**Kick-off: roof washer for Venlo glasshouses**

We wash glasshouse roofs under contract and build our own field equipment. Dirt on the glass costs growers light, and washing by hand puts people on the roof. We need a machine that straddles one ridge, runs in the gutters on either side and scrubs both slopes in one pass. A separate platform at one gable carries it from span to span. Build rate is 30 a year.

Fixed by the site:
- Gutters are 4.0 m apart. Roofs pitch at 20 to 26 degrees.
- Rows are up to 90 m long. Power and water come only from the platform: 400 V three-phase from a five-pole 16 A socket (IEC 60309), and up to 20 l/min at 8 bar from a half-inch hose.
- The far gable has only a 45 mm end cap on each gutter, and nobody stands there.

Targets:
- Travel up to 25 m/min.
- 300 kg at most, with everything it carries along the row.
- On the platform: 5.1 m across the span, 3.1 m along the gutter and 2.2 m high at most.
- No more than 2.5 kW from the supply. Electrical equipment to IP65.
- Wash water still at 3 bar where it leaves the machine at the far end of the row.
- Scrub as much of the glass as possible. State any strip left over, because crews must finish it by hand.
- Leave every gutter swept once the whole house is done, apart from an outermost one.
- Stop by itself at the far gable, even if the normal controls fail.
- One operator works it remotely from the platform. A stop command or a lost link halts all motion.
- A dead machine can be hauled home by rope.

Our workshop cuts, folds, machines, welds and paints metal. Regular suppliers do casting, forging, extrusion, plating, plastics and rubber moulding, circuit boards and stock drive components.

---

**What the roof asks of the machine**

At 26 degrees the ridge stands 2,000 × tan 26 = 975 mm above the gutters, so the frame must arch over almost a metre of glass. I estimate 339 kg with dry lines, plus 13 kg of water in the hose: 3.5 kN on four wheels.

Rolling in a dirty gutter at a coefficient of 0.05 takes 173 N. The two roof brushes can push back with 15 N m / 0.19 m = 79 N each, and the gutter brush with 10 / 0.28 = 36 N. Travel therefore needs about 367 N, before any pull from hose and cable.

**An arch that keeps the brush arms short**

A flat bridge on tall legs is simpler, but its underside would sit near 1,525 mm. The lower brush arm would then hang free for 1,080 mm. With half a brush's push, 40 N, a 25 × 25 × 3 tube of that length sways 11 mm. I use two trusses that follow the roof instead, which leaves the lower arm at most 140 mm free.

About 85 kg hangs at the apex: 830 N × 4 m / 4 = 830 N m, or 415 N m per truss. Over the 290 mm between apex rail and tie that is 1.4 kN, only 6 MPa in a 30 × 30 × 2 tube. Bending at the joints adds more. I estimate 35 MPa at worst, and 67 with one wheel on a 25 mm step, against a yield of 115 beside a weld in 6061. Weld fatigue isn't shown, and must be worked out before release. The front chords thrust on the apex rails between two cross bars, so those rails have 5 mm walls. In steel the 64 kg frame would weigh 186.

Each bogie's sills stop short of its middle. The brush cradle, 708 mm wide, hangs between posts 730 mm apart.

**Two slopes, six degrees of pitch**

Disc brushes of 400 mm would need five per slope, so ten spindles. One 380 mm roller per slope, with its axis running down the glass, does it with two. A 0.37 kW two-pole motor and a 15:1 worm reducer give 187 rpm and 15 N m. The core is 70 × 3 aluminium tube and sags about 0.5 mm under the wet brush.

Each cradle hangs from two arms on M12 screw jacks, 1.75 mm a turn. The thread's lead angle of 2.9 degrees is well below its friction angle, about 6.6 at a greased friction of 0.1, so it holds by itself. The lower arm is pinned. The upper pin runs in a slot that lies level at 23 degrees, so the weight pushes neither arm sideways there. Going from 23 to 26 degrees raises the upper arm about 97 mm, and going to 20 lowers it 93. The jack gives +140 and −119.

**Keeping both gutters in step**

With a motor on each bogie, one that trips leaves 300 N pushing 2 m off centre. That wedges the wheels against the gutters with 600 / 1.49 = 400 N. I use one 0.55 kW brake motor with a 60:1 worm reducer at the apex. It drives both sides through telescopic shafts and universal joints at 30 degrees. The forks are in phase, so speed stays even. A square bar sliding in a broached sleeve takes up frame flex.

The output of 130 N m at the wheels' radius of 215 mm gives 605 N. The 367 above and up to 150 for pulling out the lines make 517, before losses in joints and chains, which are still to be worked out. On each bogie a countershaft drives both axles by 08B chains. If the other three wheels slip, one can pass about 0.6 × 860 N × 0.215 m = 110 N m before it slips too. Its chain then pulls 110 / 0.0305 = 3.6 kN, and such a chain breaks near 18. Axles are 25 mm, in stock pillow blocks that slide 8 mm either way to set chain and toe.

**Ninety metres of hose and cable**

Reels on the platform would make the machine drag up to 52 kg of wet hose and cable over grit: about 200 N at a friction of 0.4. The drive could pull that, but the lines would wear and could snag. So the machine carries the reels and lays the lines down. They add about 79 kg, and that is what breaks the mass limit.

Over the apex, an 820 mm reel would stand near 2.7 m high. Outboard of the bogies, the stands would make the machine 5.5 m wide. So one reel stands over each bogie, hose on one side and cable on the other. A 0.12 kW gearmotor winds in through a friction limiter set to 8 N m. On the bare drum it takes in about 31 m/min, more than travel speed, so the line stays taut. Outward, the line is pulled off against the slipping limiter: 8 × 19 / 15 = 10.1 N m, or about 75 N per reel on a bare drum.

**One gutter per pass**

The machine moves over one span at a time, so a brush behind one bogie sweeps each gutter in turn. A second brush would sweep most gutters twice and add 8.9 kg for its gearmotor and brush alone. At the front, to balance the first, it would also make the machine 3.5 m long. The 560 mm wheel brush hangs on a trailing arm, with slots to lower it as it wears.

**The open gable**

Each rear nose carries an ultrasonic sensor that is on only while it sees the gutter, and a rod switch that the end cap trips. Both act through a limit relay that removes the inverter's torque and drops the brake without the controller. The sensors lead the rear axle by 313 mm. I expect a stop within 150 mm from 25 m/min. The tyres meet the cap 132 mm ahead of that axle, so the sensors leave 181 mm. The rods alone leave only 59 after tripping, so they must be moved to trip at least 91 mm sooner.

**What thirty a year allows**

That volume doesn't repay dies for the frame. Tubes are sawn, drilled in jigs and TIG welded. Plates, hoods and boxes are laser-cut 5052 sheet, folded or rolled. Shafts and wheel hubs are stainless, turned or ground from bar or tube. The telescopic shafts are mild steel, welded and coated. Two pieces need a simple mould or former: the EPDM tread, vulcanised round its wheel disc, and the ASA cover of the gutter brush, formed over a dished tool. Gearmotors, bearings, chains, joints, brushes, nozzles and switchgear are bought.

**Building, wiring and reaching it again**

Apex and trusses are welded first, then the bogies, then the reel stands. The travel gearmotor goes in next, then the shafts with the long chain guards, then the wheels with their bearings. The chains are drawn through the guards and closed at the wheels. Then come the cradles, built on the bench and lifted in from below, then reels, gutter brush and cabinet.

Cables follow the tubes, tied every 300 mm, and enter the cabinet from below through a 20-way plate. Leads and hoses to the cradles hang with slack for the lowest setting. The reel chains are enclosed. On the travel chains, guards over the sprocket nips alone would leave 650 mm of each chain open. So a 100 × 30 × 2 box section, 811 mm long, reaches from each countershaft sprocket to the short guard at the wheel, and rests on it with a lip. This costs 3.6 kg. The guards' outer ends stay open for closing the chain, so nobody may stand beside a moving bogie. That hazard stays open: removable end covers must be added.

The lower jacks lift 35 mm, of which a 26 degree roof needs about 4. With 63 mm, a fully raised brush hood would run 11 mm into the long guards; with 35 it stays about 14 mm below them by calculation, which is still to be checked on the first machine.

**Against the brief**

- 4.0 m gutters: met, 2 × 2,000 mm between wheels. On a bare floor the track may open about 10 mm, an estimate to be tested.
- Pitch of 20 to 26 degrees: met at both ends, using 97 of 140 mm up and 93 of 119 down. At 20 degrees about 25 mm of upper travel is left for bristle wear.
- Glass left over: 110 to 160 mm below the ridge and 75 to 130 mm up from the gutter's middle, most at 26 degrees. At the far gable the last 1.0 to 1.15 m is unscrubbed, because the rear wheels must stop short of the end.
- Gutters: the brush passes over the whole length, but its cleaning is to be tested. At mid-slot the bristles end 1 mm above the wheels' running surface; set right down, they press 11 mm into it. They must also bend over the 45 mm end cap. The brush and its guard overhang the far gable by up to 0.85 m once the machine has stopped.
- 90 m rows: met, with 100 m of each line.
- 25 m/min: met, 18.5 rpm × π × 0.43 m.
- 300 kg: missed, about 339 with dry lines and 352 with the hose full, before the new couplings are added. I chose this to avoid dragging them. Can your gutters and platform bear it, or must the reels move to the platform, which takes off 79 kg and the water but drags the lines?
- Size: met, 4.63 × 2.77 × 1.93 m over plugs, switches and lamp, within 5.1 × 3.1 × 2.2.
- 2.5 kW: to be tested. Motors total 1.71 kW at the shaft, or 2.44 at 70 % efficiency, plus 60 W for controls: 2.50, with nothing in hand. Each motor's real input must be summed before release, with the reel motors at the 8 of 17 N m that their limiters pass. The socket's 16 A is met, with 5.6 drawn.
- IP65: to be tested on the finished cabinet. Bought motors and outdoor switches are rated IP65 or better, the water valve's coil IP65, and the supply plug IP67 in a matching socket.
- Water: 28 nozzles × 0.6 = 17 l/min of 20, met. The 13 mm hose loses about 4.2 of 8 bar, which leaves 0.8 above the 3 at the nozzles. The losses of union, valve and fittings must be summed against that, then tested.
- Stop at the gable: missed on the rods alone until they trip sooner; by the sensors, to be tested.
- Remote stop: two stop buttons and the radio receiver, which also acts on a lost link, open a safety relay that cuts all motors. To be tested on the machine. The operator's handset is ordered with the receiver as one set, with a stop button, a start key and a switch for each of the three channels.
- Hauling home: missed, because it can't be done safely yet. Pulling one pin at each lower joint frees the wheels, and ropes go round the nose posts. Someone must first go out to the machine to pull both pins, and could fall through the glass. Ropes must be tied on before each run, and reels on the platform must take them in on the way back, or the wheels and gutter brush will catch them. A coupling that only a hauling pull releases must replace each pin, because the brake is lost with it. Its release force is to be tested, and so is the ropes' drag, for which the drive has at most 605 − 517 = 88 N left.
- 30 a year: not shown. The processes suit it, but welding and assembly hours must be set against the workshop's capacity.

The model that follows doesn't have the rope-released couplings yet. We can't release it for building until they, the end covers and the moved rods are in it, the open sums are done, rope reels are planned for the platform, and you have answered on the mass.

design.py (build123d, millimetres) builds the pieces and their assembly, and ends with product, the parts list, where each made piece names the folder of its shop programs. Its other words: bodies: what moves as one, the first standing still; joins: how the copies of a body hold; joints: a tree, each at 0 in the pose drawn; stops: copies that meet at the end of a range; loops: pins that close a linkage; couples: gears, screws, belts and cables; rolls: how it runs on the floor; cables: drawn only; order: each copy with the way it comes from, and how far; show: about six seconds of the product at work; along: threaded on before the wire is fixed; carries: the load of its use; yearly: how many are made in a year; spec: the ratings, loads, sizes and flows of such a product; drives: what moves each axis; tools: tool points with their payload. Part 1 of 5:

FILE: design.py
"""Roof washer for Venlo glasshouses: it straddles a ridge, runs in two gutters and scrubs both slopes."""

import math

from build123d import *


# x runs along the gutter (front at +x), y across the span (left at +y), z up. Sizes are those of the left half.

# Stock sections: width, height, wall
SIDE = 30
HALF = SIDE / 2
MAIN = (SIDE, SIDE, 2)
STOUT = (SIDE, SIDE, 3)
HEAVY = (SIDE, SIDE, 5)  # for the apex rails: the front chords thrust against them between two bars
WEB = (25, 25, 2)
LIGHT = (20, 20, 2)
BEAM = (SIDE, 50, 2)
BAND = (SIDE, 80, 2)
ARM_BAR = (25, 25, 3)  # the jack screw hangs inside it
PILOT = 3.8  # for 4.8 tapping screws
DRAIN_D = 5  # lets the rain out of a tube
SPACERS = {8: (14, 9), 10: (16, 11)}  # bolt: diameter and bore of the sleeve that keeps it from crushing a tube
WALLS = {"Y": [(0, 1, 0), (0, -1, 0)], "Z": [(0, 0, 1), (0, 0, -1)], "top": [(0, 0, 1)], "bottom": [(0, 0, -1)], "left": [(0, 1, 0)],
         "right": [(0, -1, 0)]}  # which walls a hole goes through

# Running gear
GUTTER = 2000  # half the track
WHEEL_X, WHEEL_D, WHEEL_W, TREAD, TREAD_LIP = 745, 430, 20, 8, 6
DISC_T = 12  # the tyre reaches down both its faces
WHEEL_HOLE, WHEEL_HOLE_R, WHEEL_HOLES = 56, 105, 6
AXLE_Z = WHEEL_D / 2
SHAFT_D, SHAFT_PLAY, AXLE_L = 25, 0.02, 170  # h7 seats for 205 inserts
KEY_W, KEY_H, KEY_SEAT, KEY_TOP, KEY_L = 8, 7, 4, 15.8, 80  # DIN 6885 key for a 25 shaft
KEY_SEAT_W = KEY_W - 0.03  # P9: the key is tight in the shaft
HUB_D, HUB_FLANGE_D, HUB_FLANGE, HUB_END, HUB_BOLT_R, HUB_SET_AT = 45, 90, 8, 44, 35, 35
BLOCK_H, BLOCK_BOLTS, BLOCK_FOOT, BLOCK_SLOT = 36.5, 105, 15, (18, 13)  # UCP205 pillow block
INSERT_RIM, INSERT_B, INSERT_SHORT, FLANGE_INSERT_Z, GRUB_L = 33.7, 34.1, 14.3, 16, 5  # UC205 insert
PITCH, ROLLER, TOOTH_W, SPROCKET_L = 12.7, 8.51, 7.2, 28  # 08B-1 chain
CHAIN_V, TEETH, REEL_TEETH = 31, 15, 19  # the chain's pins pass the tyre at 12
TAKE_UP, TAKE_UP_SLOT = 8, 11  # each way along the sill: in all more than a pair of links asks
NUT_BAR, NUT_BAR_END, DRAW_TAP = (20, 10, 160), 10, 28  # lies inside a sill
CAP_SIDE, SILL_CAP = 28, 3
NIP_GUARD, NIP_SPAN, NIP_V = (100, 30, 2), (-45, 115), 30  # a box section round each travel sprocket; the countershaft's are long and cover the runs
RUN_GAP, LIP = 2, (40, 24, 3)  # a lip on each long guard's end rests on the wheel's guard
NIP_SLOTS, NIP_SLOT_END = {1: 58, -1: 38}, 3  # for the hub in one wall and the shaft in the other
TAB_X, TAB_L, TAB_W, TAB_T, TAB_SCREWS = 634, 60, 33, 3, (-18, 18)  # holds a wheel's guard under the sill
HANGER, HANGER_SCREW = (30, 30, 3), 18  # an angle holds a countershaft's guard under the deck

# Bogie; V sizes are taken from the gutter's middle
SILL_V, SILL_Z = 65, AXLE_Z + BLOCK_H + HALF
DECK_X, DECK_V, DECK_Z = 380, 155, 740
NOSE_X, NOSE_Z, NOSE_TOP = 940, 510, 530
NOSE_DRAIN = 8  # each nose post is open above, and drains toward the wheel just over its weld
NOSE_PLATE, NOSE_PLATE_Z, NOSE_HOLES = 6, 300, (345, 405)
KNEE_X = 655
NOSE_COVER_X, NOSE_COVER_T, NOSE_COVER_UP = (800, 920), 2, 13  # the rain runs off between it and the nose bar
GUARD_V, GUARD_Z = 255, 360

# Apex and trusses
APEX_Y, APEX_Z, APEX_FRONT, APEX_REAR = 350, 1830, 630, -510
TIE_Y, TIE_Z, BEARER_Y, FASCIA_STAY_Y = 295, 1540, 42.5, 280
CHORD_X, CHORD_Z, TRUSS_DEPTH = 490, 1825, 336
WEB_Y, WEB_PITCH = 745, 410
STEP_Z = 1230
LOOP_Y, LOOP_REACH, LOOP_LOW, LOOP_HIGH = 860, 165, 1080, 1225
STUB_Y, STUB_L, BRACE_X = 1160, 45, 790

# Reel stands and reels
STAND_Y = (1730, 2280)
REEL_X, STAND_FOOT, STAND_HEAD, STAND_TOP_Z = 60, 320, 150, 1321
LOW_BAND_Z, HIGH_BAND_Z, STAND_BAR_Z = 880, 1165, (850, 910)
STAY_X, STAY_Y, CABINET_STAYS = 250, 1090, (10, -130)
REEL_Z = STAND_TOP_Z + HALF + BLOCK_H
FLANGE_Y, RING_R, SPOKES, SPOKE_ANGLE = (1870, 2205), 400, 8, 29
REEL_HUB_D, REEL_HUB_L, DRUM_R, DRUM_T = 80, 40, 125, 2
HOSE_D, HOSE_R, LINE_D, LINE_R = 19, 262, 13, 205
REEL_SHAFT_Y, REEL_SHAFT_L, REEL_BORE, REEL_PORT_Y, REEL_PORT_D = 1700, 605, 12.7, 2167, 10
DRUM_GAP, DRUM_BAR = (-45, 25), (20, 2)  # the drum is open for a hand between two round bars; the line leaves over the first
RING_D, RING_SPAN, RING_FLAT, RING_SET_AT, OUTLET_L = 50, (-30, 24), 21.5, -23, 28  # takes the water off the hose reel's shaft
CORD, GROOVE_D, GROOVE_W, GROOVE_AT = 2.5, 29, 3.3, 14.5  # ISO 3601 grooves for O-rings 25 x 2.5, squeezed by a fifth
LEAD_SLOT, LEAD_SLOT_Y, RING_LEAD_D = (60, 12), 1930, 9  # the slip ring's lead leaves the cable reel's shaft here, and water drains
JUNCTION, JUNCTION_Y, JUNCTION_SCREWS, JUNCTION_FLAT = (90, 75, 45), 2050, (-54, 54), (130, 11.5)
GLAND_AT, GLAND_L = (-20, 22), 25
REEL_CHAIN_Y, REEL_CENTRES, REEL_KEY_Y, REEL_KEY_L = 1775, 349.2, 1830, 125  # 72 pitches
MOTOR_PLATE, REEL_TAKE_UP = 5, 7  # the gearmotor slides so far up and down, and its weight draws the chain tight
GUARD_HALF, GUARD_DEPTH, GUARD_SEAM, GUARD_LOW, GUARD_HIGH = 82, 85, 1, 970, 1428  # two shells round each reel chain
GUARD_T, GUARD_SCREW_X, DRIVER_D = 2, 28, 11
COLLAR_D, COLLAR_WALL, COLLAR_L = 55, 2, 28  # covers the hub between motor plate and shells
TRAY_HALF, TRAY_LIP, TRAY_T = 215, 20, 2

# Roof brushes, in the cradle: x as before, u down the slope from the roller's low end, n square to the glass
ROOF, BRUSH_Y, BRUSH_Z = 23, 2008, 202
BRUSH_X, BRUSH_D, BRUSH_L, BRUSH_U, BRUSH_RINGS, SLEEVE_WALL = 95, 380, 1980, -10, 9, 2
CORE_D, CORE_WALL, PLUG_L, PLUG_COLLAR, PLUG_SCREW_AT, STUB_LENGTH = 70, 3, 40, 20, 13, 95
SLEEVE_HOLE, SLEEVE_SWELL = 10.5, 30  # the sleeve is held at its upper end, and grows with water and heat in slots at the lower
PLUG_RIM_D, PLUG_RIM, STUB_TIGHT = 66, 3, 0.05  # each plug's rim is welded to the core; the stub is pressed in
END_T, LOW_END_U, TOP_END_U, END_LOW_N = 5, 40, -2002, -55
HOOD_HALF, HOOD_CROWN, HOOD_TOP, HOOD_EAVE, HOOD_T = 314, 150, 228, 130, 1.5
RAIL_N, HOOD_SCREW_U = 105, (-960, -630, -300, -200, 190, 580, 960)  # from the cradle's middle
HOOD_SEAM, HOOD_SEAM_U = 1, -250  # each hood is two panels
PIPE_X, PIPE_N, PIPE_D, PIPE_WALL, NOZZLES = 334, 75, 20, 3, 7
PIN_N, LUG_T, LUG_HALF, PIN_D = {"upper": 300, "lower": 270}, 5, 20, 10
SLOT_HALF, SLOT_RIM, SLOT_FOOT = 85, 16, 62  # the upper pin's slot is level, so the cradle's weight pushes no arm sideways
UPPER_ARM_Y, UPPER_SLEEVE, UPPER_KNOB_Z = 380, (1400, 1870), 1570
LOWER_ARM_Y, LOWER_SLEEVE, LOWER_KNOB_Z = 2125, (546, 790), 600
ARM_END, STOP_D, BOSS_D, BOSS_L = 16, 8, 22, 14

# A self-locking screw jack carries each arm; the star knob only takes out its play
JACK_D, JACK_PITCH, JACK_TURNS = 12, 1.75, {"upper": (-68, 80), "lower": (-21, 20)}  # for roofs of 20 to 26 degrees; the hood stays under the chain guards
JOURNAL_D, JACK_PLAY, JACK_PLAIN, JACK_PIN, JACK_END = 10, 0.8, 6, 4, 6
JACK_COLLAR = (18, 2.5)  # diameter and wall; it keeps the nut from running off the screw
JACK_NUT_D, JACK_NUT_L, JACK_NUT_AT, JACK_NUT_TIGHT = 18, 24, 20, 0.05
JACK_CAP, THRUST_T, CRANK_R, CRANK_HUB = 6, 2, 80, 18

# Gutter brush, behind the right bogie
SWEEP_X, SWEEP_Z, SWEEP_D, SWEEP_W = -1420, 281, 560, 150
SWEEP_SET = 12  # slots let it down into the gutter as it wears
COWL_R, COWL_LOW, COWL_V, COWL_PLATE, COWL_W, COWL_T = 320, -25, -89, 6, 170, 2
COVER_R, COVER_DEPTH, COVER_LAP, COVER_T, COVER_SCREWS = 200, 120, 25, 3, (5, 62, 118, 175)
COVER_NOTCH = 110  # an arch in its lower edge
COVER_WALL = 2.1  # what is left of the sheet after forming
COVER_RIM = COWL_R + COVER_WALL + 1.5
TRAIL_Z, TRAIL_END, TRAIL_TAB = 730, -1520, 90

# Apex boxes
BOX_T, BOX_TOP_Y, BOX_LOW_Y, BOX_GAP, FASCIA_Y = 1.5, 333, 295, 18, (372, 325)
BOX_FLOOR = TIE_Z + HALF
BOX_RIM = APEX_Z + HALF
LID_SCREW_IN = 60
OUTLET_D, OUTLET_Y, PORT_X, GROMMET_BORE = 32, 190, 40, 25  # for cables and hoses

# Worm gearmotors: housing length, axis to foot, worm offset, width, motor diameter and length
WORM_063 = (144, 72, 63, 103, 140, 290)
WORM_040 = (100, 50, 40, 73, 124, 200)
FLANGE_OUT, FLANGE_D, FLANGE_T, FLANGE_BOLT_R = 67, 110, 7, 43.5  # output flange FA of a size 040 reducer
OUTPUT_L, OUTPUT_SHOULDER, OUTPUT_HOLE = 52, 17, 40
OUTPUT_D, OUTPUT_KEY, OUTPUT_KEY_TOP = 18, 6, 11.8  # shaft of a size 040 reducer
TRAVEL_X, TRAVEL_FEET, FOOT_T = 160, 100, 7
JOINT_Y, JOINT_LOW_Y, JOINT_D, YOKE_L, YOKE_SEAT, YOKE_PIN = 118, 1755, 50, 58, 29, 44  # DIN 808 joints
BOOT_R, BOOT_T, BOOT_REACH, BOOT_END = (36.5, 38.3), 1.5, 105, 37
SPLINE, SPLINE_PLAY, SPLINE_L = 20, 0.2, 260  # a square bar slides greased in a broached sleeve
SLEEVE_D, SLEEVE_L, SLEEVE_SOCKET, SLEEVE_AT = 38, 60, 10, 200
CARDAN_D, CARDAN_WALL, STUB_SEAT, STUB_RIM, STUB_SPIGOT = 32, 1.5, 34, 4, 15

# Cabinet
CABINET_X, CABINET_Y, CABINET_D, CABINET_W, CABINET_H, CABINET_T = -205, 1345, 240, 400, 480, 2
DOOR_W, DOOR_H, DOOR_T, DOOR_Z, DOOR_BORDER = 372, 390, 5, 207, 55
DOOR_LAP, PANEL_LAP, GASKET_T, DOOR_GAP = 12, 7, 10, 6  # the foam is thick and soft, and follows the door's bow between hinges and latches
HINGE_Y, HINGE_OUT, HINGE_D, LEAF_T, HINGE_SCREW, LEAF_SCREW = 130, 7, 12, 3, 33, (33, 9)
LATCH_X, LATCH_Y, LATCH_D, LATCH_FLATS, CAM_L, CAM_W, CAM_T = 157, 120, 19, 16, 25, 20, 5
CONTROL_OUT, CONTROL_D, CONTROLS = 195, 22, {"Main switch": 355, "Reset button": 285, "Jog switch": 230}  # IEC 60947-5-1 holes in the inner side
RAIL_Z, RAIL_L, STANDOFF_L = (300, 125), (234, 340), 10
BOARD_W, BOARD_H, BOARD_T, BOARD_HOLE_IN, BOARD_AT = 100, 100, 1.6, 5, (120, 300)
BOARD_PLUGS = {"supply": (-32, -42), "inputs": (-5, -42), "receiver": (27, -42), "outputs": (0, 42)}  # the middle of each terminal block
ENTRY_X, ENTRY_Y, ENTRY_HOLES, ENTRY_PITCH = 153, 36, (2, 10), (26, 24)
ENTRY_LEADS = {  # cable: its diameter, column and row in the entry plate
    "supply": (LINE_D, 1, 0), "travel": (11, 1, 1), "left brush": (9, 0, 0), "right brush": (9, 0, 1), "gutter brush": (9, 0, 2),
    "right reel": (9, 1, 2), "left reel": (9, 0, 3),
    "encoder": (6, 1, 4), "valve": (6, 0, 4), "left feeler": (6, 1, 5), "left gable": (6, 0, 5), "right feeler": (6, 1, 6), "right gable": (6, 0, 6),
    "right spokes": (6, 1, 7), "left gable feeler": (6, 0, 7), "right stop": (7, 1, 8), "right gable feeler": (6, 0, 8), "left stop": (7, 1, 9),
    "left spokes": (6, 0, 9),
}
EARTH_AT = {"back": (160, 205), "floor": (105, 180), "door": (-110, 0), "frame": (50, -82), "cradle": (262, 118)}  # each stud on its plate

# End feelers and sensors
FEELER_OUT, FEELER_Z, FEELER_L = 42, 295, 220
GABLE_ROD_L = 280  # an end cap 45 high swings the rear rods by 27 degrees
SENSOR_D, SENSOR_OUT, SENSOR_Z, SENSOR_SPAN, SENSOR_PLATE = 18, 97, 302, (-32, 45), 5  # looks down at the gutter, 313 behind the rear axle
EAR_T = 3  # the fixing ears of bought boxes
CUBE, CUBE_SCREWS = 40, (-28, 28)  # counts a reel's spokes

X, Y, Z = Vector(1, 0, 0), Vector(0, 1, 0), Vector(0, 0, 1)
ON = (Align.CENTER, Align.CENTER, Align.MIN)
UNDER = (Align.CENTER, Align.CENTER, Align.MAX)
SIDES, RIGHT, LEFT = ("left", "right"), ("right",), ("left",)
SIGN = {"left": 1, "right": -1}


# ---------------------------------------------------------------- Placing

PLACES = {}  # piece: [(location, body, side, which of x and y are mirrored)]
TUBES = {}  # piece: its Tube


def seat(origin, z, x=None):
    """A location from its origin and the directions of its z and x."""
    return Location(Plane(origin=origin, x_dir=x, z_dir=z))


def reflect(spot, across, at=0, own="X"):
    """The mirror image of a location in the plane at `at` along `across`, for a piece that is symmetric along its `own` axis."""
    plane = Plane(spot)
    x, z = (v - across * 2 * v.dot(across) for v in (plane.x_dir, plane.z_dir))
    origin = plane.origin - across * 2 * (plane.origin.dot(across) - at)
    return seat(origin, -z if own == "Z" else z, -x if own == "X" else x)


def place(name, *spots, body="frame", side=None, signs=(1, 1, 1)):
    PLACES.setdefault(name, []).extend((spot, body, side, signs) for spot in spots)


def pair(name, *spots, body="frame", own="X", sides=SIDES):
    """Copies on the left half and their mirror images on the right."""
    for side in sides:
        here = spots if side == "left" else [reflect(spot, Y, own=own) for spot in spots]
        place(name, *here, body=body if body in ("frame", "travel") else f"{side} {body}", side=side, signs=(1, SIGN[side], 1))


def spots(name):
    return [spot for spot, *_ in PLACES[name]]


class Tube:
    """A sawn length of box section on the line a to b, cut by the faces that it lands on. Its own x runs along it, its z is `up`."""

    def __init__(self, a, b, up, start=None, end=None, section=MAIN, holes=()):
        a, b = Vector(a), Vector(b)
        self.way = (b - a).normalized()
        self.a, self.b = (p + self.way * ((f.origin - p).dot(f.z_dir) / self.way.dot(f.z_dir)) if f else p for p, f in ((a, start), (b, end)))
        self.up = (up - self.way * up.dot(self.way)).normalized()
        self.across = self.up.cross(self.way)
        self.length, self.section, self.holes = (self.b - self.a).length, section, holes  # holes: (along, diameter, walls)
        self.seat = seat(self.a, self.up, self.way)
        normals = [f.z_dir if f else self.way for f in (start, end)]
        self.cuts = [tuple(round(math.degrees(math.atan(-n.dot(v) / n.dot(self.way))), 2) for v in (self.across, self.up)) for n in normals]  # mitre, bevel
        self.handed = any(mitre for mitre, _ in self.cuts)

    def face(self, toward):
        """The plane of the side that looks most nearly that way."""
        sides = [(v * s, size / 2) for v, size in zip((self.across, self.up), self.section) for s in (1, -1)]
        normal, out = max(sides, key=lambda side: side[0].dot(toward))
        return Plane(self.a + normal * out, z_dir=normal)

    def at(self, axis, value):
        """The point of its centre line with that coordinate."""
        return self.a + self.way * ((value - self.a.dot(axis)) / self.way.dot(axis))


def frame_tube(name, tube, ends=False, faces=False, sides=SIDES):
    """Welds a tube into the frame on the given sides; ends: front and rear; faces: inside and outside of the bogie. A compound cut makes an A and a B hand."""
    for side in sides or (None,):
        mirrors = [[(Y, GUTTER)] * f + [(X, 0)] * e + [(Y, 0)] * (side == "right") for e in range(1 + ends) for f in range(1 + faces)]
        for planes in mirrors:
            spot = tube.seat
            for across, at in planes:
                spot = reflect(spot, across, at, "Y")
            hand = f"{name} {'AB'[len(planes) % 2]}" if tube.handed else name
            TUBES[hand] = tube
            place(hand, spot, side=side, signs=(*((-1) ** sum(across == v for across, _ in planes) for v in (X, Y)), 1))
    return tube


def at_x(value):
    return Plane.YZ.offset(value)


def at_y(value):
    return Plane(origin=(0, value, 0), z_dir=Y)


def at_z(value):
    return Plane.XY.offset(value)


def spaced_bolts(places, through, wide, bolt=8):
    d, bore = SPACERS[bolt]
    return [(x, size, walls) for x in places for size, walls in ((bore, through), (d + 0.5, wide))]


def block_bolts(middle, nuts="top"):
    return spaced_bolts([middle + s * BLOCK_BOLTS / 2 for s in (-1, 1)], "Z", nuts, 10)


def countershaft_holes(middle):
    """A pillow block's bolts, and in the bottom wall a pilot for each guard hanger's screw."""
    return block_bolts(middle) + [(middle + s * (HANGER_X + HANGER_SCREW), PILOT, "bottom") for s in (-1, 1)]


def guard_screws(middle):
    """The heads bear inside the tube, on the wall next to the guard; the driver comes through the other wall."""
    return [(middle + s * GUARD_SCREW_X, d, walls) for s in (-1, 1) for d, walls in ((5.5, "Y"), (DRIVER_D, "right"))]


# ---------------------------------------------------------------- Layout of the welded frame

SILL_Y, DECK_Y, DECK_IN_Y = GUTTER + SILL_V, GUTTER + DECK_V, GUTTER - DECK_V
SILL_TOP, DECK_LOW, DECK_TOP = SILL_Z + HALF, DECK_Z - HALF, DECK_Z + HALF
DECK_END = DECK_X + HALF
COUNTER_Z = DECK_LOW - BLOCK_H
CHAIN_SLOPE = math.atan2(COUNTER_Z - AXLE_Z, WHEEL_X)
HANGER_X = (COUNTER_Z + NIP_GUARD[0] / 2 / math.cos(CHAIN_SLOPE) - DECK_LOW + HANGER[1]) / math.tan(CHAIN_SLOPE) - HANGER[2]  # its leg lands on the guard

frame_tube("Sill", Tube((DECK_X - HALF, SILL_Y, SILL_Z), (NOSE_X + HALF, SILL_Y, SILL_Z), Z, section=STOUT,
                        holes=[(TAB_X + x - DECK_X + HALF, PILOT, "bottom") for x in TAB_SCREWS]), True, True)
post = frame_tube("Bogie post", Tube((DECK_X, SILL_Y, SILL_TOP), (DECK_X, DECK_Y, DECK_LOW), Y, at_z(SILL_TOP), at_z(DECK_LOW), STOUT), True, True)
frame_tube("Outer deck rail", Tube((-DECK_END, DECK_Y, DECK_Z), (DECK_END, DECK_Y, DECK_Z), Z))
frame_tube("Inner deck rail", Tube((-DECK_END, DECK_IN_Y, DECK_Z), (DECK_END, DECK_IN_Y, DECK_Z), Z, section=STOUT,
                                   holes=countershaft_holes(DECK_END)))
frame_tube("Bearing rail", Tube((HALF - DECK_X, SILL_Y, DECK_Z), (DECK_X - HALF, SILL_Y, DECK_Z), Z, section=STOUT,
                                holes=countershaft_holes(DECK_X - HALF)))
frame_tube("Deck bar", Tube((DECK_X, DECK_IN_Y + HALF, DECK_Z), (DECK_X, DECK_Y - HALF, DECK_Z), Z), True)
frame_tube("Nose post", Tube((NOSE_X, SILL_Y, SILL_TOP), (NOSE_X, SILL_Y, NOSE_TOP), X, holes=[(NOSE_DRAIN, DRAIN_D, "bottom")]), True, True)
frame_tube("Nose bar", Tube((NOSE_X, GUTTER - SILL_V + HALF, NOSE_TOP - HALF), (NOSE_X, SILL_Y - HALF, NOSE_TOP - HALF), Z), True)
rake = frame_tube("Nose rake", Tube((DECK_END, DECK_Y, DECK_Z - 2), (NOSE_X - HALF, SILL_Y, NOSE_Z), Z, at_x(DECK_END), at_x(NOSE_X - HALF)), True,
                  True)
inner_rake = Tube(*(Vector(p.X, 2 * GUTTER - p.Y, p.Z) for p in (rake.a, rake.b)), Z)
frame_tube("Knee post", Tube((KNEE_X, SILL_Y, SILL_TOP), rake.at(X, KNEE_X), Y, at_z(SILL_TOP), rake.face(-Z), WEB), True, True)
frame_tube("Guard arm", Tube((DECK_X, GUTTER, GUARD_Z), (DECK_X, GUTTER + GUARD_V - HALF, GUARD_Z), Z, post.face(Y)), True)
frame_tube("Guard rail", Tube((-DECK_END, GUTTER + GUARD_V, GUARD_Z), (DECK_END, GUTTER + GUARD_V, GUARD_Z), Z))

CHORD_HEAD, CHORD_FOOT = Vector(CHORD_X, APEX_Y + HALF, CHORD_Z), inner_rake.at(X, KNEE_X - 5)
CHORD_WAY = (CHORD_FOOT - CHORD_HEAD) / (CHORD_FOOT.Y - CHORD_HEAD.Y)
TRUSS_OUT = Vector(1, -CHORD_WAY.X, 0).normalized()


def on_truss(y, z):
    return Vector(CHORD_X + CHORD_WAY.X * (y - CHORD_HEAD.Y), y, z)


top_chord = frame_tube("Top chord", Tube(CHORD_HEAD, CHORD_FOOT, Z, at_y(CHORD_HEAD.Y), inner_rake.face(-Y)), True)
low_chord = frame_tube("Low chord", Tube(CHORD_HEAD - Z * TRUSS_DEPTH, CHORD_FOOT - Z * TRUSS_DEPTH, Z, at_z(TIE_Z - HALF),
                                         at_y(GUTTER - SILL_V - HALF)), True)
wing = frame_tube("Tie wing", Tube(on_truss(TIE_Y, TIE_Z), on_truss(WEB_Y, TIE_Z), Z, None, top_chord.face(-Z)), True)
TIE_X = wing.a.X
frame_tube("Tie", Tube((TIE_X, -TIE_Y, TIE_Z), wing.a, X, Plane((TIE_X, -TIE_Y, 0), z_dir=(wing.way.X, -wing.way.Y, 0)),
                       Plane(wing.a, z_dir=wing.way)), True, sides=())
for k in range(3):
    y = WEB_Y + k * WEB_PITCH
    upright = frame_tube("Web post", Tube(on_truss(y, 0), on_truss(y, 1), wing.way, low_chord.face(Z), top_chord.face(-Z), WEB), True)
    if k < 2:
        z = TIE_Z + (k + 1) * WEB_PITCH * CHORD_WAY.Z
        frame_tube("Web bar", Tube(on_truss(y, z), on_truss(y + 1, z), Z, upright.face(Y), top_chord.face(-Z), WEB), True)
step_y = top_chord.at(Z, STEP_Z).Y
frame_tube("Step beam", Tube((0, step_y, STEP_Z), (1, step_y, STEP_Z), Y, Plane(reflect(Location(top_chord.face(-X)), X)), top_chord.face(-X),
                             (BEAM[1], SIDE, BEAM[2])))

# A stub on each front truss takes a brace from the nose, and a square loop stands out above it
stub_root = low_chord.at(Y, STUB_Y) + TRUSS_OUT * HALF
stub = frame_tube("Brace stub", Tube(stub_root, stub_root + TRUSS_OUT * STUB_L, low_chord.up))
frame_tube("Nose brace", Tube(stub.a + TRUSS_OUT * STUB_L / 2, inner_rake.at(X, BRACE_X), Z, stub.face(Y), inner_rake.face(-Y), WEB))
LOOP_BAR = LIGHT[0]
loop_near, loop_far = (on_truss(LOOP_Y, 0) + TRUSS_OUT * (HALF + LOOP_BAR / 2 + out) for out in (0, LOOP_REACH))
frame_tube("Loop post", Tube(loop_near + Z * (LOOP_LOW - LOOP_BAR / 2), loop_near + Z * (top_chord.at(Y, LOOP_Y).Z + LOOP_BAR / 2), TRUSS_OUT,
                             section=LIGHT))
frame_tube("Loop end", Tube(loop_far + Z * (LOOP_LOW - LOOP_BAR / 2), loop_far + Z * (LOOP_HIGH + LOOP_BAR / 2), TRUSS_OUT, section=LIGHT))
for z in (LOOP_LOW, LOOP_HIGH):
    frame_tube("Loop bar", Tube(loop_near + TRUSS_OUT * LOOP_BAR / 2 + Z * z, loop_far - TRUSS_OUT * LOOP_BAR / 2 + Z * z, Z, section=LIGHT))

BOXES = {"Front": (BOX_GAP, APEX_FRONT - SIDE - 3), "Rear": (APEX_REAR + SIDE + 3, -BOX_GAP)}  # x of each box's two ends
LID_SCREWS = {box: (a + LID_SCREW_IN, b - LID_SCREW_IN) for box, (a, b) in BOXES.items()}
frame_tube("Apex rail", Tube((APEX_REAR, APEX_Y, APEX_Z), (APEX_FRONT, APEX_Y, APEX_Z), Z, section=HEAVY,
                             holes=[(x - APEX_REAR, PILOT, "top") for xs in LID_SCREWS.values() for x in xs]))
for x in (APEX_REAR + HALF, 0, APEX_FRONT - HALF):
    frame_tube("Apex bar", Tube((x, HALF - APEX_Y, APEX_Z), (x, APEX_Y - HALF, APEX_Z), Z), sides=())
frame_tube("Middle tie", Tube((0, HALF - UPPER_ARM_Y, TIE_Z), (0, UPPER_ARM_Y - HALF, TIE_Z), Z), sides=())
FEET_X = (TRAVEL_X - TRAVEL_FEET / 2, TRAVEL_X + TRAVEL_FEET / 2)
frame_tube("Bearer", Tube((HALF, BEARER_Y, TIE_Z), (TIE_X - HALF, BEARER_Y, TIE_Z), Z, section=STOUT,
                          holes=spaced_bolts([x - HALF for x in FEET_X], "Z", "bottom")), True)
frame_tube("Fascia stay", Tube((TIE_X + HALF, FASCIA_STAY_Y, BOX_FLOOR - LIGHT[1] / 2), (APEX_FRONT, FASCIA_STAY_Y, BOX_FLOOR - LIGHT[1] / 2), Z,
                               section=LIGHT))
frame_tube("Upper sleeve", Tube((0, UPPER_ARM_Y, UPPER_SLEEVE[0]), (0, UPPER_ARM_Y, UPPER_SLEEVE[1]), Y,
                                holes=[(UPPER_KNOB_Z - UPPER_SLEEVE[0], 11, "top")]))
frame_tube("Lower sleeve", Tube((0, LOWER_ARM_Y, LOWER_SLEEVE[0]), (0, LOWER_ARM_Y, LOWER_SLEEVE[1]), Y,
                                holes=[(LOWER_KNOB_Z - LOWER_SLEEVE[0], 11, "top")]))

BASE_Z = DECK_TOP + HALF
STOP_Z, STOP_SCREWS = 880, (-42, 42)  # a stop button on each outer front leg faces the platform
HALF_TURN = Pos(REEL_X, 0, 0) * Rot(0, 0, 180) * Pos(-REEL_X, 0, 0)
for s in (1, -1):
    foot_x = REEL_X + s * STAND_FOOT
    frame_tube("Stand base", Tube((foot_x, STAND_Y[0] - HALF, BASE_Z), (foot_x, STAND_Y[1] + HALF, BASE_Z), Z))
    chord_point, chord_side = top_chord.at(Z, BASE_Z), Location(top_chord.face(-X))
    frame_tube("Front strut" if s > 0 else "Rear strut",
               Tube((foot_x, DECK_IN_Y - SIDE, BASE_Z), (s * chord_point.X, chord_point.Y, BASE_Z), Y, at_x(foot_x + s * HALF),
                    Plane(chord_side if s > 0 else reflect(chord_side, X)), WEB))
for y in STAND_Y:
    legs = [Tube((REEL_X + s * STAND_FOOT, y, BASE_Z + HALF), (REEL_X + s * STAND_HEAD, y, STAND_TOP_Z - HALF), X * s, at_z(BASE_Z + HALF),
                 at_z(STAND_TOP_Z - HALF)) for s in (1, -1)]
    reach = STAND_HEAD + HALF + 1
    top = Tube((REEL_X - reach, y, STAND_TOP_Z), (REEL_X + reach, y, STAND_TOP_Z), Z, section=STOUT, holes=block_bolts(reach, "bottom"))
    low, high = (Tube((0, y, z), (1, y, z), Z, legs[1].face(X), legs[0].face(-X), BAND) for z in (LOW_BAND_Z, HIGH_BAND_Z))
    frame_tube("Low band", low)
    if y == STAND_Y[0]:
        names = ("Stand leg", "Guard top", "Guard band")
        for tube in (top, high):
            tube.holes = [*tube.holes, *guard_screws(REEL_X - tube.a.X)]
    else:
        names = ("Stop leg", "Stand top", "High band")
        legs[0].holes = [((legs[0].at(Z, STOP_Z) - legs[0].a).length + x, PILOT, "top") for x in STOP_SCREWS]
        high.holes = [(REEL_X - high.a.X + x, PILOT, "right") for x in CUBE_SCREWS]
    frame_tube(names[0], legs[0])
    frame_tube("Stand leg", legs[1])
    for name, tube in zip(names[1:], (top, high)):
        place(name, HALF_TURN * frame_tube(name, tube, sides=LEFT).seat, side="right", signs=(1, -1, 1))
for z in STAND_BAR_Z:
    point = legs[0].at(Z, z)
    frame_tube("Stand bar", Tube((point.X, STAND_Y[0] + HALF, z), (point.X, STAND_Y[1] - HALF, z), legs[0].up, section=WEB))
STAY_TOP = STEP_Z - BEAM[1] / 2
STAY_Z = STAY_TOP - BEAM[1] / 2
frame_tube("Stand stay", Tube((STAY_X, STAY_Y, STAY_Z), (STAY_X, STAND_Y[0] - HALF, STAY_Z), -X, section=(BEAM[1], SIDE, BEAM[2])))
for x in CABINET_STAYS:
    holes = spaced_bolts([CABINET_Y + s * (CABINET_W / 2 - 50) - STAY_Y for s in (-1, 1)], "Z", "bottom")
    frame_tube("Cabinet stay", Tube((x, STAY_Y, STAY_Z), (x, STAND_Y[0] - HALF, STAY_Z), Z, section=BEAM, holes=holes), sides=LEFT)

TRAIL_Y = GUTTER + COWL_V - HALF
TRAIL_BOLTS = (SWEEP_X - TRAIL_TAB + 20, SWEEP_X + TRAIL_TAB - 20)
frame_tube("Trailing arm", Tube((TRAIL_END, TRAIL_Y, TRAIL_Z), (-DECK_END, TRAIL_Y, TRAIL_Z), Z, section=BEAM,
                                holes=spaced_bolts([x - TRAIL_END for x in TRAIL_BOLTS], "Y", "left")), sides=RIGHT)
frame_tube("Arm strut", Tube((-NOSE_X, GUTTER - SILL_V, NOSE_TOP), (-NOSE_X, TRAIL_Y, TRAIL_Z - BEAM[1] / 2), Y, at_z(NOSE_TOP),
                             at_z(TRAIL_Z - BEAM[1] / 2)), sides=RIGHT)

NOSES = [seat((s * (NOSE_X + HALF), GUTTER, 0), X * s, Y * s) for s in (1, -1)]  # own x across, y up
pair("Nose plate", *NOSES)
NOSE_SLOPE = Vector(rake.way.X, 0, rake.way.Z).normalized()
NOSE_COVER = seat((NOSE_COVER_X[0], GUTTER, rake.at(X, NOSE_COVER_X[0]).Z), NOSE_SLOPE.cross(Y), -Y)  # own y down the rakes
pair("Nose cover", Pos(0, 0, NOSE_COVER_UP) * NOSE_COVER * Pos(0, 0, -NOSE_COVER_T))
DRAW_Z = SILL_Z - HALF + STOUT[2] + NUT_BAR[1] / 2
pair("Sill cap", *(nose * Pos(v, SILL_Z, 0) for nose in NOSES for v in (-SILL_V, SILL_V)))
JACK_TOPS = {"upper": Pos(0, UPPER_ARM_Y, UPPER_SLEEVE[1]), "lower": Pos(0, LOWER_ARM_Y, LOWER_SLEEVE[1])}
pair("Sleeve cap", *JACK_TOPS.values())
KNOB_SEATS = [seat((0, y + HALF, z), Y, X) for y, z in ((UPPER_ARM_Y, UPPER_KNOB_Z), (LOWER_ARM_Y, LOWER_KNOB_Z))]
pair("Clamp boss", *KNOB_SEATS)
pair("Tray", Pos(REEL_X, sum(STAND_Y) / 2, LOW_BAND_Z + BAND[1] / 2))
REEL_MOTOR_Z = REEL_Z - REEL_CENTRES
REEL_DRIVE = seat((REEL_X, STAND_Y[0] - HALF - MOTOR_PLATE, REEL_MOTOR_Z), Y, X)  # the gearmotor's flange face
pair("Motor plate", REEL_DRIVE)
pair("Hub collar", REEL_DRIVE * Pos(0, 0, MOTOR_PLATE))
pair("Torque bracket", Pos(REEL_X, STAND_Y[0] - HALF, STAND_TOP_Z + HALF))


# ---------------------------------------------------------------- Layout of the travel drive

GRUB_SEATS = [Rot(0, 0, angle) * seat((SHAFT_D / 2 + GRUB_L, 0, INSERT_B - INSERT_SHORT - 5), X, Z) for angle in (30, 150)]  # from an insert's middle
BLOCK_MIDDLE, FLANGE_MIDDLE = seat((0, 0, BLOCK_H), -Y, X), Pos(0, 0, FLANGE_INSERT_Z)
BOLT_X = (-BLOCK_BOLTS / 2, BLOCK_BOLTS / 2)
NUT_BAR_X = WHEEL_X + BLOCK_SLOT[0] / 2 - 5  # the bolts draw the foot by the ends of its slots


def bearing(spot, body):
    pair("Pillow block", spot)
    pair("Block insert", spot, body=body)
    pair("Block grub screw", *(spot * BLOCK_MIDDLE * grub for grub in GRUB_SEATS), body=body)


def pillow_block(spot, body):
    """A block whose foot lies on a 30 tube at spot; its bolts go through foot and tube."""
    bearing(spot, body)
    for x in BOLT_X:
        pair("Flange bolt M10x60", spot * Pos(x, 0, BLOCK_FOOT))
        for name in ("Block spacer", "Flange nut M10"):
            pair(name, spot * Pos(x, 0, -SIDE) * Rot(180, 0, 0))


def wheel_block(s, v, body):
    """A block that is bolted to a bar inside its sill. A screw at the nose draws the bar: the two of a wheel set its chain and its toe."""
    y = GUTTER + v * SILL_V
    bearing(seat((s * WHEEL_X, y, SILL_Z - HALF), -Z, X * v), body)
    pair("Nut bar", seat((s * NUT_BAR_X, y, DRAW_Z), Z, X * s), own="Y")
    pair("Flange bolt M10x30", *(seat((s * NUT_BAR_X + x, y, SILL_Z - HALF - BLOCK_FOOT), -Z, X) for x in BOLT_X))
    pair("Cap screw M6x130", seat((s * (NOSE_X + HALF + SILL_CAP), y, DRAW_Z), X * s, Y))


def sprocket(name, spot, body):
    pair(name, spot, body=body, own="Y")
    pair("Set screw M6x10", spot * seat((-SHAFT_D / 2 - 10, 0, SPROCKET_L / 2), -X, Z), body=body)


def pitch_radius(teeth):
    return PITCH / 2 / math.sin(math.pi / teeth)


def round_about(radius, count, start=45):
    return [Rot(0, 0, start + k * 360 / count) * Pos(radius, 0, 0) for k in range(count)]


TRAVEL_Z = BOX_FLOOR + BOX_T + WORM_063[1]
JOINT_HIGH, JOINT_LOW = Vector(TRAVEL_X, JOINT_Y, TRAVEL_Z), Vector(0, JOINT_LOW_Y, COUNTER_Z)
CARDAN_WAY, CARDAN_L = (JOINT_LOW - JOINT_HIGH).normalized(), (JOINT_LOW - JOINT_HIGH).length
SHAFT_PINS = Y.cross(CARDAN_WAY).normalized()  # both forks of the telescopic shaft lie this way, so the speed stays even
END_PINS = SHAFT_PINS.cross(Y)
COUNTER = seat((0, GUTTER, COUNTER_Z), Y, END_PINS)
COUNTER_FROM, COUNTER_TO = JOINT_LOW_Y + YOKE_SEAT + 5 - GUTTER, AXLE_L / 2
CHAIN_CENTRES = math.hypot(WHEEL_X, COUNTER_Z - AXLE_Z)  # 154 pitches
RUN_END = CHAIN_CENTRES - NIP_SPAN[1] - RUN_GAP  # how far a long guard reaches from the countershaft
AXLE_KEY = END_PINS.rotate(Axis.Y, -1.5 * 360 / TEETH)  # each run is half a pitch over, so the axles' teeth lie between the countershaft's
HANGER_HOLES = [s * (SILL_Y - DECK_IN_Y) / 2 for s in (-1, 1)]
TAB_V = NIP_V + NIP_GUARD[1] / 2 + TAB_W / 2
CHAIN_START = {}  # how many pitches along the run on its own +y side each chain's first roller lies

for end, s in (("front", 1), ("rear", -1)):
    axle, wheel = seat((s * WHEEL_X, GUTTER, AXLE_Z), Y * s, AXLE_KEY), f"{end} wheel"
    for name in ("Axle", "Shaft key", "Wheel hub", "Wheel disc", "Tread"):
        pair(name, axle, body=wheel, own="Y")
    pair("Cap screw M8x20", *(axle * p * Pos(0, 0, DISC_T / 2 + HUB_FLANGE) for p in round_about(HUB_BOLT_R, 4)), body=wheel)
    pair("Set screw M6x10", axle * seat((-SHAFT_D / 2 - 10, 0, HUB_SET_AT), -X, Z), body=wheel)
    sprocket("Sprocket", axle * Pos(0, 0, -CHAIN_V), wheel)
    sprocket("Sprocket", COUNTER * Pos(0, 0, -s * CHAIN_V) * Rot(90 - 90 * s, 0, 0), "countershaft")
    run = seat((0, GUTTER - s * CHAIN_V, COUNTER_Z), Y, (s * WHEEL_X, 0, AXLE_Z - COUNTER_Z))
    pair(f"{end.capitalize()} chain", run, own="Z")
    CHAIN_START[end] = END_PINS.get_signed_angle(Plane(run).y_dir, Y) * TEETH / 360 % 1
    for v in (-1, 1):
        wheel_block(s, v, wheel)
    pair("Nip guard", seat((s * WHEEL_X, GUTTER - s * NIP_V, AXLE_Z), Y * s, -Plane(run).x_dir), own="Y")
    long_guard = seat((0, GUTTER - s * NIP_V, COUNTER_Z), Y * s, Plane(run).x_dir)  # own y down
    pair("Run guard", long_guard, own="Y")
    pair("Guard lip", long_guard * seat((RUN_END + RUN_GAP / 2, -NIP_GUARD[0] / 2, 0), -Y, X))
    tab = seat((s * TAB_X, GUTTER - s * TAB_V, SILL_Z - HALF), -Z, X * s)
    hanger = seat((s * HANGER_X, (SILL_Y + DECK_IN_Y) / 2, DECK_LOW), Y * s, X * s)
    pair("Guard tab", tab)
    pair("Guard hanger", hanger, own="Z")
    pair("Tapping screw 4.8x13", *(tab * Pos(x, SILL_V - TAB_V, TAB_T) for x in TAB_SCREWS),
         *(hanger * seat((HANGER_SCREW, HANGER[2], z), Y, X) for z in HANGER_HOLES))
for y, v in ((DECK_IN_Y, -1), (SILL_Y, 1)):
    pillow_block(seat((0, y, DECK_LOW), -Z, X * v), "countershaft")
pair("Countershaft", COUNTER, body="countershaft", own="Y")
pair("Shaft key", COUNTER, body="countershaft", own="Y")

TRAVEL = seat((TRAVEL_X, 0, TRAVEL_Z), -Y, X)  # own y up
place("Travel gearmotor", TRAVEL)
place("Travel output", seat((TRAVEL_X, 0, TRAVEL_Z), Y, END_PINS), body="travel")
for name in ("Bearer spacer", "Cap screw M8x50"):  # at the front for the gearmotor, at the rear for the valve
    pair(name, *(seat((s * x, BEARER_Y, TIE_Z - HALF), -Z, X) for s in (1, -1) for x in FEET_X))
pair("Lock nut M8", *(Pos(x, BEARER_Y, BOX_FLOOR + BOX_T + FOOT_T) for x in FEET_X))


def yoke(name, centre, toward, pins, body, pin="Spring pin 8x50", boot=None):
    """A fork whose hub points `toward`, with the pin that holds it on its shaft."""
    spot = seat(centre, toward, pins)
    pair(name, spot, body=body)
    pair(pin, spot * seat((0, 0, YOKE_PIN), X, Y), body=body)
    if boot:
        pair(boot, spot, body=body)


yoke("Round yoke", JOINT_HIGH, -Y, END_PINS, "travel")
yoke("Round yoke", JOINT_LOW, Y, END_PINS, "countershaft", "Pull pin", "Lower boot")
yoke("Square yoke", JOINT_HIGH, CARDAN_WAY, SHAFT_PINS, "cardan")
yoke("Round yoke", JOINT_LOW, -CARDAN_WAY, SHAFT_PINS, "cardan sleeve", boot="Upper boot")
pair("Joint cross", seat(JOINT_HIGH, Y, END_PINS), body="upper cross")
pair("Joint cross", seat(JOINT_LOW, Y, END_PINS), body="lower cross")
CARDAN = seat(JOINT_HIGH, CARDAN_WAY, SHAFT_PINS)
SPLINE_FROM = YOKE_SEAT + 1
CARDAN_TUBE_L = CARDAN_L - SPLINE_FROM - STUB_SEAT - STUB_RIM - SLEEVE_AT - SLEEVE_L
pair("Cardan bar", CARDAN * Pos(0, 0, SPLINE_FROM), body="cardan")
pair("Cardan sleeve", CARDAN * Pos(0, 0, SLEEVE_AT), body="cardan sleeve")
pair("Cardan tube", CARDAN * Pos(0, 0, SLEEVE_AT + SLEEVE_L), body="cardan sleeve")
pair("Cardan stub", CARDAN * Pos(0, 0, CARDAN_L - SPLINE_FROM) * Rot(180, 0, 0), body="cardan sleeve")


# ---------------------------------------------------------------- Layout of the roof brushes

CRADLE = Pos(0, BRUSH_Y, BRUSH_Z) * Rot(-ROOF, 0, 0)
DOWN_SLOPE, OFF_GLASS = Plane(CRADLE).y_dir, Plane(CRADLE).z_dir
CRADLE_L, CRADLE_MID = LOW_END_U - TOP_END_U, (LOW_END_U + TOP_END_U) / 2
HOOD_L = CRADLE_L - 12
NOZZLE_U = [(k - (NOZZLES - 1) / 2) * 290 for k in range(NOZZLES)]
PIN_U = {arm: (y - BRUSH_Y - PIN_N[arm] * OFF_GLASS.Y) / DOWN_SLOPE.Y for arm, y in (("upper", UPPER_ARM_Y), ("lower", LOWER_ARM_Y))}
PIN_AT = {arm: (CRADLE * Pos(0, u, PIN_N[arm])).position for arm, u in PIN_U.items()}
BRUSH_DRIVE = CRADLE * seat((BRUSH_X, TOP_END_U - END_T, 0), Y, Z)  # the motor points away from the glass
ROLLER_AT = CRADLE * seat((BRUSH_X, BRUSH_U - BRUSH_L, 0), Y, Z)  # own z runs down the slope
LOW_BEARING = CRADLE * seat((BRUSH_X, LOW_END_U + END_T, 0), Y, X)
BEARING_BOLTS, BEARING_FOOT = 99, 14  # UCFL205


def gearmotor(name, spot, body, plate, sides=SIDES, turn=0):
    """A flanged gearmotor behind a plate, bolted through plate and flange."""
    carrier = "cradle" if body == "brush" else "frame"
    pair(f"{name} gearmotor", spot, body=carrier, own="Y", sides=sides)
    pair(f"{name} output", spot * Rot(0, 0, turn), body=body, own="Y", sides=sides)
    pair("Cap screw M8x25", *(spot * p * Pos(0, 0, plate) for p in round_about(FLANGE_BOLT_R, 4)), body=carrier, sides=sides)
    pair("Lock nut M8", *(spot * seat(p.position - Z * FLANGE_T, -Z, Y * p.position.Y) for p in round_about(FLANGE_BOLT_R, 4)), body=carrier, own="Y",
         sides=sides)


def earth_stud(spot, plate, **where):
    """A stud whose head lies flush in a plate's far face at spot, and the nut that clamps its lead."""
    pair("Earth stud", spot, **where)
    pair("Earth nut", spot * Pos(0, 0, plate), **where)


TUBES["Spine"] = Tube((0, TOP_END_U, HOOD_TOP - HALF), (0, LOW_END_U, HOOD_TOP - HALF), Z)
pair("Spine", CRADLE * TUBES["Spine"].seat, body="cradle", own="Y")
for s in (1, -1):
    TUBES["Cradle rail"] = Tube((s * (HOOD_HALF - HALF), TOP_END_U, RAIL_N), (s * (HOOD_HALF - HALF), LOW_END_U, RAIL_N), X * s,
                                holes=[(CRADLE_L / 2 + u, PILOT, "top") for u in HOOD_SCREW_U])
    pair("Cradle rail", CRADLE * TUBES["Cradle rail"].seat, body="cradle", own="Y")
    eave = CRADLE * seat((s * (HOOD_HALF + HOOD_T), CRADLE_MID, RAIL_N), X * s, Y)  # own x down the slope
    pair("Tapping screw 4.8x13", *(eave * Pos(u, 0, 0) for u in HOOD_SCREW_U), body="cradle")
    pipe = CRADLE * seat((s * PIPE_X, CRADLE_MID, PIPE_N), Y, -Z)  # own x toward the glass
    pair("Spray pipe", pipe, body="cradle", own="Y")
    pair("Nozzle", *(pipe * Pos(0, 0, u) for u in NOZZLE_U), body="cradle", own="Y")
    pair("Pipe plug", pipe * Pos(0, 0, CRADLE_L / 2 + END_T), body="cradle")
    pair("Pipe inlet", pipe * Rot(180, 0, 0) * Pos(0, 0, CRADLE_L / 2 + END_T), body="cradle", own="Y")
    for name, arm in (("Slotted lug", "upper"), ("Pivot lug", "lower")):
        pair(name, CRADLE * seat((s * (HALF + LUG_T / 2), PIN_U[arm], PIN_N[arm]), X, Y), body="cradle", own="Z")
pair("Lower end plate", CRADLE * seat((0, LOW_END_U + END_T / 2, 0), -Y, X), body="cradle", own="Z")
pair("Upper end plate", CRADLE * seat((0, TOP_END_U - END_T / 2, 0), -Y, X), body="cradle", own="Z")
for name in ("Upper hood", "Lower hood"):
    pair(name, CRADLE * Pos(0, CRADLE_MID, 0), body="cradle")
gearmotor("Brush", BRUSH_DRIVE, "brush", END_T)
CRADLE_STUD = CRADLE * seat((EARTH_AT["cradle"][0], TOP_END_U, EARTH_AT["cradle"][1]), -Y, X)
earth_stud(CRADLE_STUD, END_T, body="cradle")
pair("Roller core", ROLLER_AT, body="brush", own="Y")
pair("Set screw M6x10", ROLLER_AT * seat((-OUTPUT_D / 2 - 10, 0, PLUG_SCREW_AT), -X, Z), body="brush")
pair("Brush sleeve", ROLLER_AT, body="brush", own="Y")
pair("Drive plug", ROLLER_AT, body="brush", own="Y")
for name in ("Stub plug", "Roller stub"):
    pair(name, ROLLER_AT * Pos(0, 0, BRUSH_L), body="brush")
for along in (PLUG_SCREW_AT, BRUSH_L - PLUG_SCREW_AT):
    pair("Cap screw M6x16", *(ROLLER_AT * seat((0, s * CORE_D / 2, along), Y * s, X) for s in (1, -1)), body="brush")
pair("Flange bearing", LOW_BEARING, body="cradle")
pair("Flange insert", LOW_BEARING, body="brush")
pair("Flange grub screw", *(LOW_BEARING * FLANGE_MIDDLE * grub for grub in GRUB_SEATS), body="brush")

for x in (-BEARING_BOLTS / 2, BEARING_BOLTS / 2):
    pair("Hexagon bolt M14x40", LOW_BEARING * Pos(x, 0, BEARING_FOOT), body="cradle")
    pair("Lock nut M14", LOW_BEARING * Pos(x, 0, -END_T) * Rot(180, 0, 0), body="cradle")

ARM_RANGE = {arm: [count * JACK_PITCH for count in turns] for arm, turns in JACK_TURNS.items()}
# From a sleeve's top: the crank's pin, and that of the collar on which the nut lands when the arm is right down
CRANK_PIN_AT = JACK_CAP + THRUST_T + CRANK_HUB / 3
STOP_PIN_AT = {arm: down - up - JACK_NUT_AT - JACK_NUT_D / 2 - JACK_END for arm, (down, up) in ARM_RANGE.items()}
for arm, top in JACK_TOPS.items():
    pin, body, crank = PIN_AT[arm], f"{arm} arm", f"{arm} crank"
    foot, head = pin - Z * ARM_END, top.position - Z * ARM_RANGE[arm][1]
    holes = [(ARM_END, PIN_D + 0.2, "Z"), (top.position.Z + STOP_PIN_AT[arm] - foot.Z, JACK_PIN + 2, "Z"), (head.Z - JACK_NUT_AT - foot.Z, JACK_NUT_D, "Z")]
    TUBES[body.capitalize()] = tube = Tube(foot, head, X, section=ARM_BAR, holes=holes)
    pair(body.capitalize(), tube.seat, body=body, own="Y")
    pair("Jack nut", seat(head - Z * JACK_NUT_AT, X, Y), body=body)
    pair(f"{arm.capitalize()} jack screw", top, body=crank, own="Y")
    pair("Nylon washer M10", top * Pos(0, 0, JACK_CAP), body=crank)
    pair("Crank", top * seat((0, 0, JACK_CAP + THRUST_T), Z, X), body=crank)
    pair("Jack collar", top * Pos(0, 0, STOP_PIN_AT[arm]), body=crank)
    pair("Spring pin 4x18", *(top * seat((0, 0, z), X, Y) for z in (STOP_PIN_AT[arm], CRANK_PIN_AT)), body=crank)
    pair("Nylon washer M10", *(seat(pin + X * s * (HALF - 2.2), X * s, Y) for s in (1, -1)), body=body if arm == "upper" else "cradle")
    pair("Cap screw M10x55", seat(pin + X * (HALF + LUG_T + 0.2), X, Y), body=body if arm == "upper" else "cradle")
    pair("Lock nut M10", seat(pin - X * (HALF + LUG_T + 0.2), -X, Y), body=body if arm == "upper" else "cradle")
KNOB_STUD = 20
pair("Star knob", *(spot * Pos(0, 0, KNOB_STUD + ARM_BAR[0] / 2 - HALF) for spot in KNOB_SEATS))


# ---------------------------------------------------------------- Layout of the gutter brush

WASHER_T = 1.6
COWL = seat((SWEEP_X, GUTTER + COWL_V, SWEEP_Z), Y, Z)  # own x up, z outward
pair("Cowl plate", COWL, own="Y", sides=RIGHT)
pair("Cowl band", COWL * Pos(0, 0, COWL_PLATE), own="Y", sides=RIGHT)
COVER_AT = COWL * Pos(0, 0, COWL_PLATE + COWL_W - COVER_LAP)
pair("Cowl cover", COVER_AT, own="Y", sides=RIGHT)
COVER_SCREW_SEATS = [Rot(0, 0, angle - 90) * seat((COVER_RIM - 0.4, 0, COVER_LAP / 2), X, Z) for angle in COVER_SCREWS]
pair("Tapping screw 4.8x13", *(COVER_AT * spot for spot in COVER_SCREW_SEATS), sides=RIGHT)
for x in TRAIL_BOLTS:
    for name, lift in (("Washer M8", 0), ("Cap screw M8x50", WASHER_T)):
        pair(name, seat((x, GUTTER + COWL_V + COWL_PLATE + lift, TRAIL_Z), Y, X), sides=RIGHT)
    pair("Lock nut M8", seat((x, TRAIL_Y - HALF, TRAIL_Z), -Y, X), sides=RIGHT)
    pair("Arm spacer", seat((x, TRAIL_Y - HALF, TRAIL_Z), -Y, X), sides=RIGHT)
gearmotor("Gutter", COWL, "gutter brush", COWL_PLATE, sides=RIGHT)
pair("Gutter brush", COWL * Pos(0, 0, -COWL_V), body="gutter brush", own="Y", sides=RIGHT)
pair("End washer", COWL * Pos(0, 0, OUTPUT_L + 1), body="gutter brush", sides=RIGHT)
pair("Cap screw M6x16", COWL * Pos(0, 0, OUTPUT_L + 3), body="gutter brush", sides=RIGHT)


# ---------------------------------------------------------------- Layout of the reels

REEL = seat((REEL_X, 0, REEL_Z), Y, X) * Rot(0, 0, -SPOKE_ANGLE)  # own z is y
SPOKE = LIGHT[0]
DRUM_L = FLANGE_Y[1] - FLANGE_Y[0] - SPOKE
TUBES["Spoke"] = Tube((REEL_HUB_D / 2, 0, 0), (RING_R - SPOKE / 2 - 0.15, 0, 0), Z, section=LIGHT)
for y, s in zip(FLANGE_Y, (-1, 1)):
    flange = REEL * Pos(0, 0, y)
    pair("Reel hub", flange * Rot(90 - 90 * s, 0, 0), body="reel", own="Y")
    pair("Set screw M6x10", flange * seat((-SHAFT_D / 2 - 10, 0, s * (REEL_HUB_L - SPOKE)), -X, Z), body="reel")
    pair("Reel ring", flange, body="reel", own="Y")
    pair("Spoke", *(flange * turn * TUBES["Spoke"].seat for turn in round_about(0, SPOKES, 0)), body="reel", own="Y")
DRUM = REEL * Pos(0, 0, sum(FLANGE_Y) / 2)
DRUM_BAR_R = DRUM_R + DRUM_T - DRUM_BAR[0] / 2
pair("Drum", DRUM * Rot(0, 0, sum(DRUM_GAP) / 2), body="reel", own="Y")
pair("Drum bar", *(DRUM * Rot(0, 0, angle) * Pos(DRUM_BAR_R, 0, 0) for angle in DRUM_GAP), body="reel")
pair("Hose coil", DRUM, body="reel", sides=RIGHT)
pair("Cable coil", DRUM, body="reel", sides=LEFT)
for name, sides in (("Cable shaft", LEFT), ("Reel shaft", RIGHT)):
    pair(name, REEL * Pos(0, 0, REEL_SHAFT_Y), body="reel", own="Y", sides=sides)
pair("Reel key", REEL * Pos(0, 0, REEL_KEY_Y), body="reel", own="Y")
pair("Screw plug", REEL * Pos(0, 0, REEL_SHAFT_Y + REEL_SHAFT_L), body="reel")
PORT = REEL * Pos(0, 0, REEL_PORT_Y)
pair("Port ring", PORT, body="reel", own="Y", sides=RIGHT)
pair("Port seal", *(PORT * Pos(0, 0, s * GROOVE_AT) for s in (-1, 1)), body="reel", sides=RIGHT)
pair("Hose outlet", PORT * seat((RING_FLAT, 0, 0), X, Z), body="reel", sides=RIGHT)
pair("Set screw M6x10", PORT * seat((SHAFT_D / 2 + 10, 0, RING_SET_AT), X, Z), body="reel", sides=RIGHT)
JUNCTION_AT = REEL * seat((JUNCTION_FLAT[1], 0, JUNCTION_Y), X, Z)  # its lid faces the drum's gap
pair("Junction box", JUNCTION_AT, body="reel", sides=LEFT)
pair("Cap screw M5x12", *(JUNCTION_AT * Pos(x, 0, EAR_T) for x in JUNCTION_SCREWS), body="reel", sides=LEFT)
sprocket("Reel sprocket", REEL * Pos(0, 0, REEL_CHAIN_Y), "reel")
for y, v in zip(STAND_Y, (1, -1)):
    pillow_block(seat((REEL_X, y, STAND_TOP_Z + HALF), Z, X * v), "reel")
REEL_LEAN = math.degrees(math.asin((pitch_radius(TEETH) - pitch_radius(REEL_TEETH)) / REEL_CENTRES))
CHAIN_START["reel"] = (REEL_CENTRES * math.cos(math.radians(REEL_LEAN)) / PITCH + (SPOKE_ANGLE - REEL_LEAN) * REEL_TEETH / 360) % 1
LIMITER_TURN = -REEL_LEAN - CHAIN_START["reel"] * 360 / TEETH
REEL_MOTOR = REEL_DRIVE * Rot(0, 0, 180)
gearmotor("Reel", REEL_MOTOR, "reel motor", MOTOR_PLATE + WASHER_T, turn=LIMITER_TURN - 180)
pair("Washer M8", *(REEL_MOTOR * p * Pos(0, 0, MOTOR_PLATE) for p in round_about(FLANGE_BOLT_R, 4)))
LIMITER_AT = REEL_CHAIN_Y - REEL_DRIVE.position.Y
pair("Torque limiter", REEL_DRIVE * Rot(0, 0, LIMITER_TURN) * Pos(0, 0, LIMITER_AT), body="reel motor", own="Y")
pair("Cap screw M6x16", REEL_DRIVE * Pos(0, 0, OUTPUT_L + 6), body="reel motor")
pair("Reel chain", seat((REEL_X, REEL_CHAIN_Y, REEL_MOTOR_Z), Y, Z), own="Z")
GUARD_BACK = STAND_Y[0] + HALF
GUARD_Y, GUARD_REACH = GUARD_BACK + GUARD_DEPTH / 2, GUARD_HALF - GUARD_SEAM / 2
for side in SIDES:
    for s in (1, -1):  # each shell slides off along x, with the reel in its place
        shell = seat((REEL_X + s * GUARD_HALF, SIGN[side] * GUARD_Y, 0), X * -s, Y * -s)  # own y up
        place(f"Chain guard {'AB'[s != SIGN[side]]}", shell, side=side, signs=(s, SIGN[side], 1))
        pair("Guard end", *(Pos(REEL_X + s * (GUARD_HALF - GUARD_REACH / 2), GUARD_Y, z) for z in (GUARD_LOW - GUARD_T, GUARD_HIGH)), sides=(side,))
        for z, wall in ((HIGH_BAND_Z, BAND[2]), (STAND_TOP_Z, STOUT[2])):
            pair("Clinch nut M5", seat((REEL_X + s * GUARD_SCREW_X, GUARD_BACK + GUARD_T, z), Y, X), sides=(side,))
            pair("Cap screw M5x12", seat((REEL_X + s * GUARD_SCREW_X, GUARD_BACK - wall, z), -Y, X), sides=(side,))
FRAME_STUD = REEL_DRIVE * seat((*EARTH_AT["frame"], MOTOR_PLATE), -Z, X)
earth_stud(FRAME_STUD, MOTOR_PLATE, sides=LEFT)
FEED = seat((REEL_X, REEL_SHAFT_Y, REEL_Z), -Y, X)  # own y up
PEG_AT, PEG_D, BRACKET_T = 45, 10, 6
